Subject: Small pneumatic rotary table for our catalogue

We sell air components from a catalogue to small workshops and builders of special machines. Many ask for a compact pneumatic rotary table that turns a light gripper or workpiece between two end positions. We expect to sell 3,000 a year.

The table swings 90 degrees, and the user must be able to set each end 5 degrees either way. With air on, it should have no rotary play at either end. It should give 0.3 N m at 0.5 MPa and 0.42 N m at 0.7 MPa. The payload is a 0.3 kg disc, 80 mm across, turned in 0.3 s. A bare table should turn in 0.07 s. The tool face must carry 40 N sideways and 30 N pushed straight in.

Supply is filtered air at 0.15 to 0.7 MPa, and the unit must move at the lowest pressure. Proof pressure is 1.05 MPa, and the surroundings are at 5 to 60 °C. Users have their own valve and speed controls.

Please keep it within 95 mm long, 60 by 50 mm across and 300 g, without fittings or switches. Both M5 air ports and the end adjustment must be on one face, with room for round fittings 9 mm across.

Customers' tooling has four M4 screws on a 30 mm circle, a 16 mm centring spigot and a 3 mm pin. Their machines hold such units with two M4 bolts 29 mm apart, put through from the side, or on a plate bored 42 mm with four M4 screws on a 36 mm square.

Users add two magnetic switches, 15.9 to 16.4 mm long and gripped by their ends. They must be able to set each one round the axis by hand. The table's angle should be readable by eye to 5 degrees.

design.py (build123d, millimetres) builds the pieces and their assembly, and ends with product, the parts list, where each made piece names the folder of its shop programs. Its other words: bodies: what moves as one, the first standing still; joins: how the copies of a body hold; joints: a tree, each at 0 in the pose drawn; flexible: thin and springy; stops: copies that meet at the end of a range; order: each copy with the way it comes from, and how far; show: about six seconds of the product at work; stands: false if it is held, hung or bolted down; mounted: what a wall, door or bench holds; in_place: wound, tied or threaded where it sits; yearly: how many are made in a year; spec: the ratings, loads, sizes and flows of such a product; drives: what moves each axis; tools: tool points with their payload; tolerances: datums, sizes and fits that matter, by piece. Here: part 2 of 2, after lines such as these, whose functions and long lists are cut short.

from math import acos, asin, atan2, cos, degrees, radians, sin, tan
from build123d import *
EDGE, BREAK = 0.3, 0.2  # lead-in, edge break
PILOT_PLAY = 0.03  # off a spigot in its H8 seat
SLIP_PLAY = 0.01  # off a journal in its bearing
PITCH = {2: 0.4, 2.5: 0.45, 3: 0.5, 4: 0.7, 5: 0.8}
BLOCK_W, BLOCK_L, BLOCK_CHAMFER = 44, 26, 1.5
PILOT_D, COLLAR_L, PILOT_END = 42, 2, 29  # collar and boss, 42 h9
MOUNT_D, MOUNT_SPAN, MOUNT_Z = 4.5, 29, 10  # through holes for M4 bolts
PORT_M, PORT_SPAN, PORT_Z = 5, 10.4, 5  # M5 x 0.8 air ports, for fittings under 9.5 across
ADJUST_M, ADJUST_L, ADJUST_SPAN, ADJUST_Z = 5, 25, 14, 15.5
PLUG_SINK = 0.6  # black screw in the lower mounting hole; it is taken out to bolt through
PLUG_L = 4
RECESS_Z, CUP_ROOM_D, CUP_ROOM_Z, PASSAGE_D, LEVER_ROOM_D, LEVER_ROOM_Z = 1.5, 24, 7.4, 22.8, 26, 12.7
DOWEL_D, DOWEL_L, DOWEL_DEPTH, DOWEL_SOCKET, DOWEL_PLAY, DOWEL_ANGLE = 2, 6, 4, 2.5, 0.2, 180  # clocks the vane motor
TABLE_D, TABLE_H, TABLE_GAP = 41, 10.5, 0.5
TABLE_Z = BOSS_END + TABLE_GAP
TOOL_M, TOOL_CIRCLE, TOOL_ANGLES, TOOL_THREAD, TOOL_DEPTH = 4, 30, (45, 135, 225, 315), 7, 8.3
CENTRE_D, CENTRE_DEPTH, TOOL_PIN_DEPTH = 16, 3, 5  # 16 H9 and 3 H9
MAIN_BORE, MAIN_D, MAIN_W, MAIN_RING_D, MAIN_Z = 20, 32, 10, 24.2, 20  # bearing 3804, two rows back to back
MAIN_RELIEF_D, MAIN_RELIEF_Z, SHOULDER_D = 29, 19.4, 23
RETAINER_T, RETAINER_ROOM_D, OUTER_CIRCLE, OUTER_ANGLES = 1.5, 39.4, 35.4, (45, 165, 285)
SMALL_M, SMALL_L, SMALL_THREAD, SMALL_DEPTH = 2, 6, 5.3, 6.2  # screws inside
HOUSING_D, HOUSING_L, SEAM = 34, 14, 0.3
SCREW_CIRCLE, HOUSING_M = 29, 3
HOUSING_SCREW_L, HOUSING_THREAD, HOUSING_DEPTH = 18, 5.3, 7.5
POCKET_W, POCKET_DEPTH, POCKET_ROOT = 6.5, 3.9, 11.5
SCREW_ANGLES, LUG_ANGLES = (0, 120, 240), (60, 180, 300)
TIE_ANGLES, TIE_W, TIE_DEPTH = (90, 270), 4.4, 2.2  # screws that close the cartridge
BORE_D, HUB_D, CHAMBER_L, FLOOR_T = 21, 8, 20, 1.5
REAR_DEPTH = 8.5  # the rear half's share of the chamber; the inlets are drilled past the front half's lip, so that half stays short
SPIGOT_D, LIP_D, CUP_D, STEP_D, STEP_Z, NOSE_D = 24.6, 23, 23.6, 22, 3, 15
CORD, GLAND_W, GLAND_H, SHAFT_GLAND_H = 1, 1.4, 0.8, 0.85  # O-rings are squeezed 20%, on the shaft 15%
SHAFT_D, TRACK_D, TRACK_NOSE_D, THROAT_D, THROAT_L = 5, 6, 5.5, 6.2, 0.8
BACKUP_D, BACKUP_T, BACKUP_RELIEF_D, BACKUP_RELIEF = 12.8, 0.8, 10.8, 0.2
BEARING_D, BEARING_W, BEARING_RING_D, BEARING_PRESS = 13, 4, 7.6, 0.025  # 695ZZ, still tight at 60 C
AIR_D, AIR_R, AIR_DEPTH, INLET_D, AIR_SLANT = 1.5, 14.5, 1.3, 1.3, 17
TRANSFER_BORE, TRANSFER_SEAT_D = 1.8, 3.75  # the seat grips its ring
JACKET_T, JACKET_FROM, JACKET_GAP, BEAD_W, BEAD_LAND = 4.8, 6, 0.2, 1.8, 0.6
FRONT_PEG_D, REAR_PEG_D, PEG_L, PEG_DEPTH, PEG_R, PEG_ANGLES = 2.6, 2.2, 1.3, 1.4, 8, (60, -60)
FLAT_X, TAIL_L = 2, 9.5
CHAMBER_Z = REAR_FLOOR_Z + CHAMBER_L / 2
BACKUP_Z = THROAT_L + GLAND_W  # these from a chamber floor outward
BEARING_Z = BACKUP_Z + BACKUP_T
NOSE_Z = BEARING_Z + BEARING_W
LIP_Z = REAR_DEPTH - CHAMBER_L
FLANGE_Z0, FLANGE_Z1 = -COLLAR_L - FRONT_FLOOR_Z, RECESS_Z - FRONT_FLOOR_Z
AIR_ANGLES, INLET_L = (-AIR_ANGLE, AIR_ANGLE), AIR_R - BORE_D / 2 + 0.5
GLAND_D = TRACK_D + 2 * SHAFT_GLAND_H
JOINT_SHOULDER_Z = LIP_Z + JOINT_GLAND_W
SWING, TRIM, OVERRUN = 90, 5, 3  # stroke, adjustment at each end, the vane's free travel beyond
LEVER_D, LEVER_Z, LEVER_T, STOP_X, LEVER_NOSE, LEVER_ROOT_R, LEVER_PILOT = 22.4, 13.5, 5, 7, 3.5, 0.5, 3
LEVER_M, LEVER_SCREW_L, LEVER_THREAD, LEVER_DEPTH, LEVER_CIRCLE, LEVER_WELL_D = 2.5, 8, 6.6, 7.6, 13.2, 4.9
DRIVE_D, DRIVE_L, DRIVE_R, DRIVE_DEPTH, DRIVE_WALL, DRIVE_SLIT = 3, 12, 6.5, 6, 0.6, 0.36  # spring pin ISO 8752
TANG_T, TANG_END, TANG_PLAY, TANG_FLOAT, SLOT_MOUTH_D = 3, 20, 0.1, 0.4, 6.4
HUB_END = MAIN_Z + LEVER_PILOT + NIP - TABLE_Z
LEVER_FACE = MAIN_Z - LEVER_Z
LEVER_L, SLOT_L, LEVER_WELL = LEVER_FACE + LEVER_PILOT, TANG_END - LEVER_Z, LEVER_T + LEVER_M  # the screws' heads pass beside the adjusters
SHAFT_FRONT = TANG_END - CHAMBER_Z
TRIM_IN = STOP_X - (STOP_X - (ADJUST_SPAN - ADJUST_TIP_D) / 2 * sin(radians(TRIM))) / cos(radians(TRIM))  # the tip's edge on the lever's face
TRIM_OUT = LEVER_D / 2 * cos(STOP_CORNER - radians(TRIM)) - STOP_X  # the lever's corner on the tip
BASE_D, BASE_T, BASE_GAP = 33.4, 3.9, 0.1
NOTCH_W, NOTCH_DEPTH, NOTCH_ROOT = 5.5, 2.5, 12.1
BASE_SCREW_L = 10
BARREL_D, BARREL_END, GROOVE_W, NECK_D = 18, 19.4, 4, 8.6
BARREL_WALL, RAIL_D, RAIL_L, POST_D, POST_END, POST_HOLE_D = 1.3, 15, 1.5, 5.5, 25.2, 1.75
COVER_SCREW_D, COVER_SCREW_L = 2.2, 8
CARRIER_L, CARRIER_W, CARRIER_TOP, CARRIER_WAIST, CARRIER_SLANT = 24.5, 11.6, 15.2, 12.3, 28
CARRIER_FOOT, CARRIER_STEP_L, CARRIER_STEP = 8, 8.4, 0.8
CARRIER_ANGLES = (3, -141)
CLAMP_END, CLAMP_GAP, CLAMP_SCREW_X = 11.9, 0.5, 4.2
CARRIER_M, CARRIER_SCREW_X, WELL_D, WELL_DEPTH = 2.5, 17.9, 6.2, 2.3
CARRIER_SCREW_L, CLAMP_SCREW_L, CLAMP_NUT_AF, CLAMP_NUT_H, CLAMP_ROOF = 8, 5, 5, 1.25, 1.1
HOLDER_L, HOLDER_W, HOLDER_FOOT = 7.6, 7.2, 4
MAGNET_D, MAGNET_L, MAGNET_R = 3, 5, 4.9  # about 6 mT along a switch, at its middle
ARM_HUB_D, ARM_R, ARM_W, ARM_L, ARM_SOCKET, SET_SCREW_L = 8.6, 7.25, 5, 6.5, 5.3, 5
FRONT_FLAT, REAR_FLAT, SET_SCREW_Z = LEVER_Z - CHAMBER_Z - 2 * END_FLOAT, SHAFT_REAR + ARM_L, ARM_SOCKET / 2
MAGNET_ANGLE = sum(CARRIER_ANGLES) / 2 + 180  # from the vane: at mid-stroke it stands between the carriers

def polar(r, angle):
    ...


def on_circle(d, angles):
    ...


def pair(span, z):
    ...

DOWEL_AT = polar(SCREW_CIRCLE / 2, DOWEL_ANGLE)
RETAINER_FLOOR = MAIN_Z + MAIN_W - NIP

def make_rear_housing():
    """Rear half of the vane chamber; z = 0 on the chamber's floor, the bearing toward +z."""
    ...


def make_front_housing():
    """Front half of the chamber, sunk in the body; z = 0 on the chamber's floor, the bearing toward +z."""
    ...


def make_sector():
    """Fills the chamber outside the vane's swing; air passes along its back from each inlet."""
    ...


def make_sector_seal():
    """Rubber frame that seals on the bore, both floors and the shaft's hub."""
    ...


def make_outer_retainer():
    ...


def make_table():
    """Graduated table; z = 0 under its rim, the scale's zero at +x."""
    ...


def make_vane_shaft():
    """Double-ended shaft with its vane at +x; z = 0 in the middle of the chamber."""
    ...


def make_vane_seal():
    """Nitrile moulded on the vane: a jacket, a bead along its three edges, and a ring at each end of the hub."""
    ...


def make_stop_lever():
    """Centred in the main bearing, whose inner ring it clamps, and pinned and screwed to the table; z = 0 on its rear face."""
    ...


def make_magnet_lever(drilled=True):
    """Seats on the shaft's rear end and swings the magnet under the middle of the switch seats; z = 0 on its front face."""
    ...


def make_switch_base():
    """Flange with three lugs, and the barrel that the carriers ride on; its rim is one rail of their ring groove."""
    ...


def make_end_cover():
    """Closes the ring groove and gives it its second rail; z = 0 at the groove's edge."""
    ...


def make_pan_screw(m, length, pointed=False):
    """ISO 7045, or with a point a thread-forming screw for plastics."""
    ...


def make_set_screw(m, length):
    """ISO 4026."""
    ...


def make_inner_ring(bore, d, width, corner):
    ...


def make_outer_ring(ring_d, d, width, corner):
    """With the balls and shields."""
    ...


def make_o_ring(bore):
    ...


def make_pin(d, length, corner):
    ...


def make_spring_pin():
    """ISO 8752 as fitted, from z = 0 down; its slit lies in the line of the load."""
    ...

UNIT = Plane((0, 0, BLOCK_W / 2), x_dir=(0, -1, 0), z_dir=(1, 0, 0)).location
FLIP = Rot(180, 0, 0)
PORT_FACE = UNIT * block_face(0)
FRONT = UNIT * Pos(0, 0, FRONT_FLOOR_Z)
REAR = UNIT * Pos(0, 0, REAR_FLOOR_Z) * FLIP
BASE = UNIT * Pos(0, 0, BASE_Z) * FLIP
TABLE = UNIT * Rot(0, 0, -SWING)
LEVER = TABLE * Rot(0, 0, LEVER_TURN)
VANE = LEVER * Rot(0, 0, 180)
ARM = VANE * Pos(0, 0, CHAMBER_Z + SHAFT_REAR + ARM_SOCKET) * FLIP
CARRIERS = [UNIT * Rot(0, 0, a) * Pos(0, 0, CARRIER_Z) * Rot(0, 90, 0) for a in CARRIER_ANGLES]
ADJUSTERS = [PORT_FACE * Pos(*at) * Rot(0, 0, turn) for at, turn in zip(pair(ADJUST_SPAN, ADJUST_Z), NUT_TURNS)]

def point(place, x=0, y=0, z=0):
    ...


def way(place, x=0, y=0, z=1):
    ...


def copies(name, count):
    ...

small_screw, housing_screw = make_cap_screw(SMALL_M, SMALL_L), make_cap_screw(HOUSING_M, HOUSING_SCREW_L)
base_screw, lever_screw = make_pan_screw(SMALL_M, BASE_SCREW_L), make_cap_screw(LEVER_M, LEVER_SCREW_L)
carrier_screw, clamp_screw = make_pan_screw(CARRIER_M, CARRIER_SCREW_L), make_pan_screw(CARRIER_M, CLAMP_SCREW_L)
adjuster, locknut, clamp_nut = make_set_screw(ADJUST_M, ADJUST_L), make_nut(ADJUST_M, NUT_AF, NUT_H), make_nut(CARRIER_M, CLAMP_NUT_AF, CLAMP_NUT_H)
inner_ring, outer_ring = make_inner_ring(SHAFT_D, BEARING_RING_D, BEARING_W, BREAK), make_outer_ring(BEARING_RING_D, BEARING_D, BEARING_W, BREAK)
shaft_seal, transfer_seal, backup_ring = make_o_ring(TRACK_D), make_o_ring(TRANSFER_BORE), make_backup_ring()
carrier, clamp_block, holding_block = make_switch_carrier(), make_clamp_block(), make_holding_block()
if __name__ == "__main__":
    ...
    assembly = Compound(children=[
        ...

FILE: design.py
        PORT_FACE * Pos(MOUNT_SPAN / 2, MOUNT_Z, -PLUG_SINK) * make_set_screw(ADJUST_M, PLUG_L),  # Blanking screw-1
        UNIT * Pos(0, 0, MAIN_Z) * make_outer_ring(MAIN_RING_D, MAIN_D, MAIN_W, EDGE),  # Main bearing outer ring-1
        UNIT * Pos(0, 0, MAIN_Z) * make_inner_ring(MAIN_BORE, MAIN_RING_D, MAIN_W, EDGE),  # Main bearing inner ring-1
        UNIT * Pos(0, 0, MAIN_Z + MAIN_W) * make_outer_retainer(),  # Outer retainer-1
        *[UNIT * Pos(*at, MAIN_Z + MAIN_W + RETAINER_T) * small_screw for at in on_circle(OUTER_CIRCLE, OUTER_ANGLES)],  # Outer retainer screw
        TABLE * Pos(0, 0, TABLE_Z) * make_table(),  # Table-1
        LEVER * Pos(0, 0, LEVER_Z) * make_stop_lever(),  # Stop lever-1
        LEVER * Pos(-DRIVE_R, 0, TABLE_Z + HUB_END + DRIVE_DEPTH) * make_spring_pin(),  # Drive pin-1
        *[LEVER * Pos(*at, LEVER_Z + LEVER_WELL) * FLIP * lever_screw for at in on_circle(LEVER_CIRCLE, SCREW_ANGLES)],  # Lever screw
        UNIT * Pos(*DOWEL_AT, RECESS_Z + DOWEL_DEPTH - DOWEL_L) * make_pin(DOWEL_D, DOWEL_L, BREAK),  # Housing dowel-1
        REAR * make_rear_housing(),  # Rear vane housing-1
        FRONT * make_front_housing(),  # Front vane housing-1
        FRONT * Pos(0, 0, JOINT_SHOULDER_Z - GLAND_W / 2) * make_o_ring(LIP_D),  # Joint seal-1
        *[UNIT * Pos(*at, RECESS_Z + GLAND_H / 2) * transfer_seal for at in on_circle(2 * AIR_R, AIR_ANGLES)],  # Transfer seal
        *[end * Pos(0, 0, THROAT_L + GLAND_W / 2) * shaft_seal for end in (FRONT, REAR)],  # Shaft seal
        *[end * Pos(0, 0, BACKUP_Z) * backup_ring for end in (FRONT, REAR)],  # Backup ring
        *[end * Pos(0, 0, BEARING_Z) * outer_ring for end in (FRONT, REAR)],  # Shaft bearing outer ring
        *[end * Pos(0, 0, BEARING_Z) * inner_ring for end in (FRONT, REAR)],  # Shaft bearing inner ring
        UNIT * Pos(0, 0, CHAMBER_Z) * make_sector(),  # Fixed sector-1
        UNIT * Pos(0, 0, CHAMBER_Z) * make_sector_seal(),  # Sector seal-1
        VANE * Pos(0, 0, CHAMBER_Z) * make_vane_shaft(),  # Vane shaft-1
        VANE * Pos(0, 0, CHAMBER_Z) * make_vane_seal(),  # Vane seal-1
        *[FRONT * Pos(*at, FLANGE_Z1 - TIE_DEPTH) * small_screw for at in on_circle(SCREW_CIRCLE, TIE_ANGLES)],  # Cartridge screw
        *[REAR * Pos(*at, FLOOR_T - POCKET_DEPTH) * housing_screw for at in on_circle(SCREW_CIRCLE, SCREW_ANGLES)],  # Housing screw
        ARM * make_magnet_lever(),  # Magnet lever-1
        ARM * Pos(*polar(MAGNET_R, -MAGNET_ANGLE), ARM_L - MAGNET_L) * make_pin(MAGNET_D, MAGNET_L, 0.15),  # Magnet-1
        ARM * Pos(FLAT_X + SET_SCREW_L, 0, SET_SCREW_Z) * Rot(0, 90, 0) * make_set_screw(SMALL_M, SET_SCREW_L),  # Set screw-1
        BASE * make_switch_base(),  # Switch base-1
        *[BASE * Pos(*at, BASE_T - NOTCH_DEPTH) * base_screw for at in on_circle(SCREW_CIRCLE, LUG_ANGLES)],  # Base screw
        BASE * Pos(0, 0, BARREL_END + GROOVE_W) * make_end_cover(),  # End cover-1
        BASE * Pos(0, 0, POST_END + BARREL_WALL) * make_pan_screw(COVER_SCREW_D, COVER_SCREW_L, pointed=True),  # Cover screw-1
        *[place * carrier for place in CARRIERS],  # Switch carrier
        *[place * clamp_block for place in CARRIERS],  # Switch clamp block
        *[place * Pos(CLAMP_SCREW_X, 0, CARRIER_WAIST - CLAMP_ROOF - CLAMP_NUT_H) * clamp_nut for place in CARRIERS],  # Clamp nut
        *[place * Pos(CLAMP_SCREW_X, 0, CARRIER_TOP - CARRIER_STEP) * Rot(0, 0, 45) * clamp_screw for place in CARRIERS],  # Clamp screw
        *[place * Pos(CARRIER_SCREW_X, 0, 0) * holding_block for place in CARRIERS],  # Holding block
        *[place * Pos(CARRIER_SCREW_X, 0, CARRIER_TOP - WELL_DEPTH) * Rot(0, 0, 45) * carrier_screw for place in CARRIERS],  # Carrier screw
    ])

AHEAD, BEHIND, OUTWARD = [1, 0, 0], [-1, 0, 0], [0, -1, 0]


def put(names, side=None, travel=30):
    return {"put": [names] if isinstance(names, str) else names, **({"from": side, "travel": travel} if side else {})}


def bearing_steps(k, side):
    return [put(f"Shaft seal-{k}", side), put(f"Backup ring-{k}", side), put([f"Shaft bearing outer ring-{k}", f"Shaft bearing inner ring-{k}"], side)]


def carrier_steps(k):
    out, inward = way(CARRIERS[k - 1]), way(CARRIERS[k - 1], z=-1)
    steps = [put(f"Switch carrier-{k}"), put(f"Switch clamp block-{k}", inward), put(f"Clamp nut-{k}", inward), put(f"Clamp screw-{k}", out)]
    return [{"group": f"carrier {k}", "steps": steps}, put(f"@carrier {k}", out), put(f"Carrier screw-{k}", out)]


def settings(k):
    """What is set by hand at one end of the swing: the end angle, behind its locknut, and the place of the switch."""
    thread = {"type": "screw", "at": point(ADJUSTERS[k - 1]), "axis": OUTWARD, "pitch": PITCH[ADJUST_M]}
    turns = [round(360 * travel / PITCH[ADJUST_M]) for travel in (-TRIM_IN, TRIM_OUT)]
    apart = (CARRIER_ANGLES[k - 1] - CARRIER_ANGLES[2 - k]) % 360
    closest = 2 * degrees(atan2(HOLDER_W / 2, HOLDER_FOOT))
    # The ranges are the rated trim and two turns of the nut; screw and nut have no end stop and can be wound right out
    return [{"name": f"end angle {k}", "on": "body", "moves": f"adjuster {k}", **thread, "range": turns,
             "after": {f"lock {k}": 360, "swing": SWING / 2}, "holds_by": [f"Locknut-{k}", "Body-1"]},
            {"name": f"lock {k}", "on": f"adjuster {k}", "moves": f"locknut {k}", **thread, "range": [0, 720]},
            {"name": f"switch position {k}", "type": "hinge", "on": "body", "moves": f"carrier {k}", "at": point(CARRIERS[k - 1], CARRIER_SCREW_X), "axis": AHEAD,
             "range": [round(closest - apart, 1), round(360 - apart - closest, 1)], "holds_by": [f"Holding block-{k}", "Switch base-1"]}]


def made(folder, material, finish):
    return {"folder": folder, "material": material, "finish": finish}


ALLOY = "aluminium 6061-T6", "satin anodised aluminium"
RESIN = "PBT-GF30", "#a3a6a4 plastic"
NITRILE = "rubber NBR", "black rubber"
CARRIER_PIECES = "Switch carrier", "Switch clamp block", "Clamp nut", "Clamp screw", "Holding block", "Carrier screw"
SMALL_SCREW = {"bought": f"ISO4762 M{SMALL_M}x{SMALL_L}"}
MAIN_BEARING = {"bought": f"double-row angular contact ball bearing 3804-2Z C2, {MAIN_BORE} x {MAIN_D} x {MAIN_W}, 4.8 kN", "material": "bearing steel", "finish": "ground steel"}
CHAMBER_FITS = [{"at": [0, 0, -2], "size": "H8", "ra": 0.4}, {"at": [-PEG_R, 0, 0], "place": 0.02, "ra": 0.4}, {"at": [0, 0, BEARING_Z + BEARING_W / 2], "size": "JS6", "ra": 0.8},
                {"at": [THROAT_D / 2, 0, THROAT_L / 2], "size": "H9"}, {"at": [GLAND_D / 2, 0, THROAT_L + GLAND_W / 2], "size": "H8", "ra": 0.8}, {"at": [BACKUP_RELIEF_D / 2, 0, BACKUP_Z], "place": 0.05}]

product = {
    "name": "Pneumatic vane rotary table, size 3, 90 degrees",
    "yearly": 3000,
    "pieces": {
        "Body": made("body", *ALLOY),
        "Table": made("table", *ALLOY),
        "Rear vane housing": made("rear_housing", *ALLOY),
        "Front vane housing": made("front_housing", *ALLOY),
        "Vane shaft": made("vane_shaft", "stainless steel 420", "stainless steel"),  # bar tempered to 800 MPa as sold
        "Vane seal": made("vane_seal", *NITRILE),
        "Fixed sector": made("sector", "PBT-GF30", "#e8e4d4 plastic"),
        "Sector seal": made("sector_seal", *NITRILE),
        "Backup ring": made("backup_ring", "stainless steel 303", "stainless steel"),
        "Stop lever": made("stop_lever", "alloy steel 42CrMo4", "blackened steel"),
        "Outer retainer": made("outer_retainer", "spring steel", "blackened steel"),
        "Cap": made("cap", "rubber NBR", "#58595c rubber"),
        "Magnet lever": made("magnet_lever", *RESIN),
        "Switch base": made("switch_base", *RESIN),
        "End cover": made("end_cover", *RESIN),
        "Switch carrier": made("switch_carrier", *RESIN),
        "Switch clamp block": made("clamp_block", *RESIN),
        "Holding block": made("holding_block", "sintered stainless steel", "stainless steel"),
        "Main bearing outer ring": {**MAIN_BEARING, "grams": 15},
        "Main bearing inner ring": {**MAIN_BEARING, "grams": 9},
        "Shaft bearing outer ring": {"bought": "BEARING 695"},  # shielded, with C3 play: the thin aluminium nose closes the ring by about 0.007
        "Shaft bearing inner ring": {"bought": "BEARING 695"},
        "Drive pin": {"bought": f"slotted spring pin ISO 8752 {DRIVE_D} x {DRIVE_L}, heavy duty, 6.32 kN", "material": "spring steel", "finish": "oiled spring steel", "grams": 0.393, "flexible": True},
        "Housing dowel": {"bought": f"hardened dowel pin {DOWEL_D} m6 x {DOWEL_L}, steel, ISO 8734", "material": "hardened steel, 60 HRC", "finish": "ground steel", "grams": 0.15},
        "Joint seal": {"bought": f"ORING {LIP_D}x{CORD}"},
        "Shaft seal": {"bought": f"ORING {TRACK_D}x{CORD}"},
        "Transfer seal": {"bought": f"ORING {TRANSFER_BORE}x{CORD}"},
        "Magnet": {"bought": f"MAGNET {MAGNET_D}x{MAGNET_L}"},
        "Adjuster": {"bought": f"ISO4026 M{ADJUST_M}x{ADJUST_L}", "finish": "nickel"},
        "Locknut": {"bought": f"ISO4032 M{ADJUST_M}", "finish": "nickel"},
        "Blanking screw": {"bought": f"ISO4026 M{ADJUST_M}x{PLUG_L}", "finish": "blackened steel"},
        "Housing screw": {"bought": f"ISO4762 M{HOUSING_M}x{HOUSING_SCREW_L}", "finish": "zinc steel"},
        "Cartridge screw": SMALL_SCREW,
        "Outer retainer screw": SMALL_SCREW,
        "Lever screw": {"bought": f"ISO4762 M{LEVER_M}x{LEVER_SCREW_L}"},
        "Set screw": {"bought": f"ISO4026 M{SMALL_M}x{SET_SCREW_L}"},
        "Base screw": {"bought": f"ISO7045 M{SMALL_M}x{BASE_SCREW_L}", "finish": "nickel"},
        "Cover screw": {"bought": f"TAPPING {COVER_SCREW_D}x{COVER_SCREW_L}", "finish": "nickel"},
        "Carrier screw": {"bought": f"ISO7045 M{CARRIER_M}x{CARRIER_SCREW_L}", "finish": "nickel"},
        "Clamp screw": {"bought": f"ISO7045 M{CARRIER_M}x{CLAMP_SCREW_L}", "finish": "nickel"},
        "Clamp nut": {"bought": f"ISO4035 M{CARRIER_M}"},
    },
    "bodies": {
        "body": ["Body-1"],
        # The vane shaft is keyed to the table 1:1 by its tang. The tang's 1.4 degrees of play each way lie between motor and stop, where the air takes them up
        "table": ["Table-1", "Main bearing inner ring-1", "Stop lever-1", "Drive pin-1", *copies("Lever screw", 3),
                  "Vane shaft-1", "Vane seal-1", *copies("Shaft bearing inner ring", 2), "Magnet lever-1", "Magnet-1", "Set screw-1"],
        **{f"{name.lower()} {k}": [f"{name}-{k}"] for name in ("Adjuster", "Locknut") for k in (1, 2)},
        **{f"carrier {k}": [f"{name}-{k}" for name in CARRIER_PIECES] for k in (1, 2)},
    },
    "joins": [
        ["Cap-1", "Body-1", "press"],
        ["Drive pin-1", "Table-1", "press"],
        ["Drive pin-1", "Stop lever-1", "press"],
        ["Housing dowel-1", "Body-1", "press"],
        ["Shaft bearing outer ring-1", "Front vane housing-1", "press"],
        ["Shaft bearing outer ring-2", "Rear vane housing-1", "press"],
        ["Vane seal-1", "Vane shaft-1", "overmould"],
        ["Magnet-1", "Magnet lever-1", "glue"],
    ],
    # The swing is given as set; the adjusters move each of its ends 5 degrees either way
    "joints": [{"name": "swing", "type": "hinge", "on": "body", "moves": "table", "at": point(UNIT, z=MAIN_Z + MAIN_W / 2), "axis": AHEAD, "range": [0, SWING]},
               *settings(1), *settings(2)],
    "stops": [{"joint": "swing", "at": 0, "between": ["Stop lever-1", "Adjuster-2"]},
              {"joint": "swing", "at": SWING, "between": ["Stop lever-1", "Adjuster-1"]}],
    # Supply: filtered air, 0.15 to 0.7 MPa, from the host's 5/2 valve to ports A and B; the host's dump valve is the emergency stop.
    # A meter-out flow control at each port sets the speed, so that the load meets a stop with 0.013 J at most.
    # The unit is sold without fittings, tubes or switches, so it has no harness. Rated at 0.5 MPa, peak at 0.7; 90 degrees in 0.07 s.
    "drives": [{"joint": "swing", "by": ["Rear vane housing-1", "Vane shaft-1"], "rated": 0.3, "peak": 0.42, "speed": 1280}],
    "tools": [{"on": "Table-1", "at": point(UNIT, z=TABLE_Z + TABLE_H), "payload_kg": 0.3}],  # a disc of 80 mm, at 0.3 s a swing
    # Torques in N m: lever screws 1, housing screws 0.6, M2 cap screws 0.15, carrier screws 0.1, the others of the switch unit 0.05, locknuts 2.
    # Chamber, hub, seals, tang and stop faces get lithium grease. The cartridge goes in with vane and table at mid-stroke.
    "order": [
        put("Body-1"),
        put(["Main bearing outer ring-1", "Main bearing inner ring-1"], AHEAD),
        put("Outer retainer-1", AHEAD),
        put(copies("Outer retainer screw", 3), AHEAD),
        put("Table-1", AHEAD),
        {"group": "lever", "steps": [put("Stop lever-1"), put("Drive pin-1", BEHIND)]},
        put("@lever", BEHIND, 40),
        put(copies("Lever screw", 3), BEHIND, 40),
        put("Housing dowel-1", BEHIND),
        {"group": "rotor", "steps": [put("Vane shaft-1"), {**put("Vane seal-1"), "in_place": "poured"}]},  # pressed and cured onto the vane
        {"group": "sector", "steps": [put("Fixed sector-1"), put("Sector seal-1", OUTWARD)]},  # stretched over one wing into its groove
        {"group": "front half", "steps": [
            put("Front vane housing-1"),
            *bearing_steps(1, AHEAD),
            put("Joint seal-1", BEHIND)]},
        {"group": "cartridge", "steps": [
            put("Rear vane housing-1"),
            *bearing_steps(2, BEHIND),
            put("@rotor", AHEAD),
            put("@sector", AHEAD, 40),
            put("@front half", AHEAD),
            put(copies("Cartridge screw", 2), AHEAD)]},
        put(copies("Transfer seal", 2), BEHIND),
        put("@cartridge", BEHIND),
        put(copies("Housing screw", 3), BEHIND, 40),
        put(copies("Adjuster", 2), OUTWARD),
        put(copies("Locknut", 2), OUTWARD),
        {"group": "magnet lever", "steps": [put("Magnet lever-1"), put("Magnet-1", BEHIND)]},
        put("@magnet lever", BEHIND),
        put("Set screw-1", way(ARM, 1, 0, 0)),
        put("Switch base-1", BEHIND),
        put(copies("Base screw", 3), BEHIND, 40),
        put(copies("Holding block", 2), BEHIND),
        put("End cover-1", BEHIND),
        put("Cover screw-1", BEHIND),
        *carrier_steps(1), *carrier_steps(2),
        put("Blanking screw-1", OUTWARD),
        put("Cap-1", OUTWARD),
    ],
    "show": [{"move": {"swing": to}, "seconds": seconds} for to, seconds in ((SWING, 1.5), (SWING, 0.5), (0, 1.5), (0, 0.5), (SWING, 0.5), (SWING, 0.5), (0, 0.5), (0, 0.5))],
    "stands": False,
    "mounted": ["Body-1"],
    "tolerances": {
        "Body": {"general": "ISO 2768-mK", "features": [
            {"at": [0, 0, MAIN_Z + MAIN_W / 2], "size": "H7", "ra": 0.8}, {"at": [0, 0, 0], "size": "H7", "position": 0.03},
            {"at": [0, (MAIN_D + MAIN_RELIEF_D) / 4, MAIN_Z], "place": 0.04}, {"at": [0, OUTER_CIRCLE / 2, RETAINER_FLOOR], "place": 0.04},
            {"at": [0, AIR_R, RECESS_Z], "place": 0.02},
            *[{"at": [*at, RECESS_Z + GLAND_H], "place": 0.03, "ra": 1.6} for at in on_circle(2 * AIR_R + TRANSFER_BORE + CORD, AIR_ANGLES)],
            *[{"at": [*at, RECESS_Z + GLAND_H / 2], "size": "H10"} for at in on_circle(2 * AIR_R, AIR_ANGLES)],
            *[{"at": [0, PILOT_D / 2, z], "size": "h9"} for z in (-COLLAR_L / 2, (BLOCK_L + PILOT_END) / 2)]]},
        "Table": {"general": "ISO 2768-mK", "features": [
            {"at": [(MAIN_BORE - SLIP_PLAY) / 2, 0, HUB_END + MAIN_W / 2], "size": "h6", "ra": 0.8}, {"at": [0, 0, TABLE_H - CENTRE_DEPTH / 2], "size": "H9"},
            {"at": [0, 0, HUB_END], "place": 0.03}, {"at": [(MAIN_BORE + SHOULDER_D) / 4, 0, MAIN_Z + MAIN_W - TABLE_Z], "place": 0.03}]},
        "Stop lever": {"general": "ISO 2768-fH", "datums": [[(MAIN_BORE + LEVER_D) / 4, 0, LEVER_FACE]], "features": [
            {"at": [(MAIN_BORE - SLIP_PLAY) / 2, 0, LEVER_FACE + LEVER_PILOT / 2], "size": "h6", "ra": 0.8}, {"at": [0, MAIN_BORE / 2 - 1, LEVER_L], "place": 0.04},
            *[{"at": [x, 0, z], "place": 0.02} for x, z in pair(TANG_T + TANG_PLAY, SLOT_L / 2)]]},
        "Rear vane housing": {"general": "ISO 2768-mK", "datums": [[(BORE_D + SPIGOT_D) / 4, 0, -REAR_DEPTH], [BORE_D / 2, 0, -2]], "features": [
            *CHAMBER_FITS, {"at": [0, 0, -REAR_DEPTH - GLAND_W], "size": "H8", "ra": 0.8}]},
        "Front vane housing": {"general": "ISO 2768-mK", "datums": [[(BORE_D + LIP_D) / 4, 0, LIP_Z], [-BORE_D / 2, 0, -2]], "features": [
            *CHAMBER_FITS, {"at": [LIP_D / 2, 0, JOINT_SHOULDER_Z - GLAND_W / 2], "size": "h8", "ra": 0.8},
            {"at": [(PILOT_PLAY - SPIGOT_D) / 2, 0, FLANGE_Z0 - 1], "size": "js7"}, {"at": [(PILOT_PLAY - HOUSING_D) / 2, 0, FLANGE_Z0 + 1], "size": "js7"}]},
        "Backup ring": {"general": "ISO 2768-fH"},
        "Vane shaft": {"general": "ISO 2768-fH", "features": [
            *[{"at": [(SLIP_PLAY - SHAFT_D) / 2, 0, side * (CHAMBER_L / 2 + NOSE_Z)], "size": "h5", "ra": 0.4} for side in (-1, 1)],
            *[{"at": [-TRACK_D / 2, 0, side * (CHAMBER_L / 2 + THROAT_L)], "size": "h7", "ra": 0.2} for side in (-1, 1)],
            {"at": [-HUB_D / 2, 0, 0], "size": "h8", "position": 0.03, "ra": 0.4},
            *[{"at": [x, 0, z], "place": 0.02} for x, z in pair(TANG_T, SHAFT_FRONT - SLOT_L / 2)]]},
    },
    "spec": {
        "grams": 265,
        "size": [90, 54, 44],
        "celsius": [5, 60],
        "mates": [["Body-1", "M5"], ["Table-1", f"PCD {TOOL_CIRCLE}"]],
        "loads": [{"on": "Table-1", "newtons": 40, "way": [0, 0, -1], "at": point(UNIT, z=TABLE_Z + TABLE_H)},
                  {"on": "Table-1", "newtons": 30, "way": BEHIND},
                  {"joint": "swing", "newton_metres": 0.66},  # the air at 0.7 MPa, without friction
                  {"on": "Stop lever-1", "newtons": 900, "way": way(UNIT, -1, 0, 0), "at": point(UNIT, STOP_X, ADJUST_SPAN / 2, ADJUST_Z)},  # a stop with 0.013 J as a steady force
                  {"in": "Rear vane housing-1", "bar": 10.5}],
        # Each port fills and vents its own side of the vane; "out" is that closed chamber
        "flows": [{"of": "air", "bar": 7, "in": point(PORT_FACE, side * PORT_SPAN / 2, PORT_Z, -2),
                   "out": point(VANE, JACKET_FROM + 2, -side * (JACKET_T / 2 + 0.6), CHAMBER_Z)} for side in (-1, 1)],
    },
}
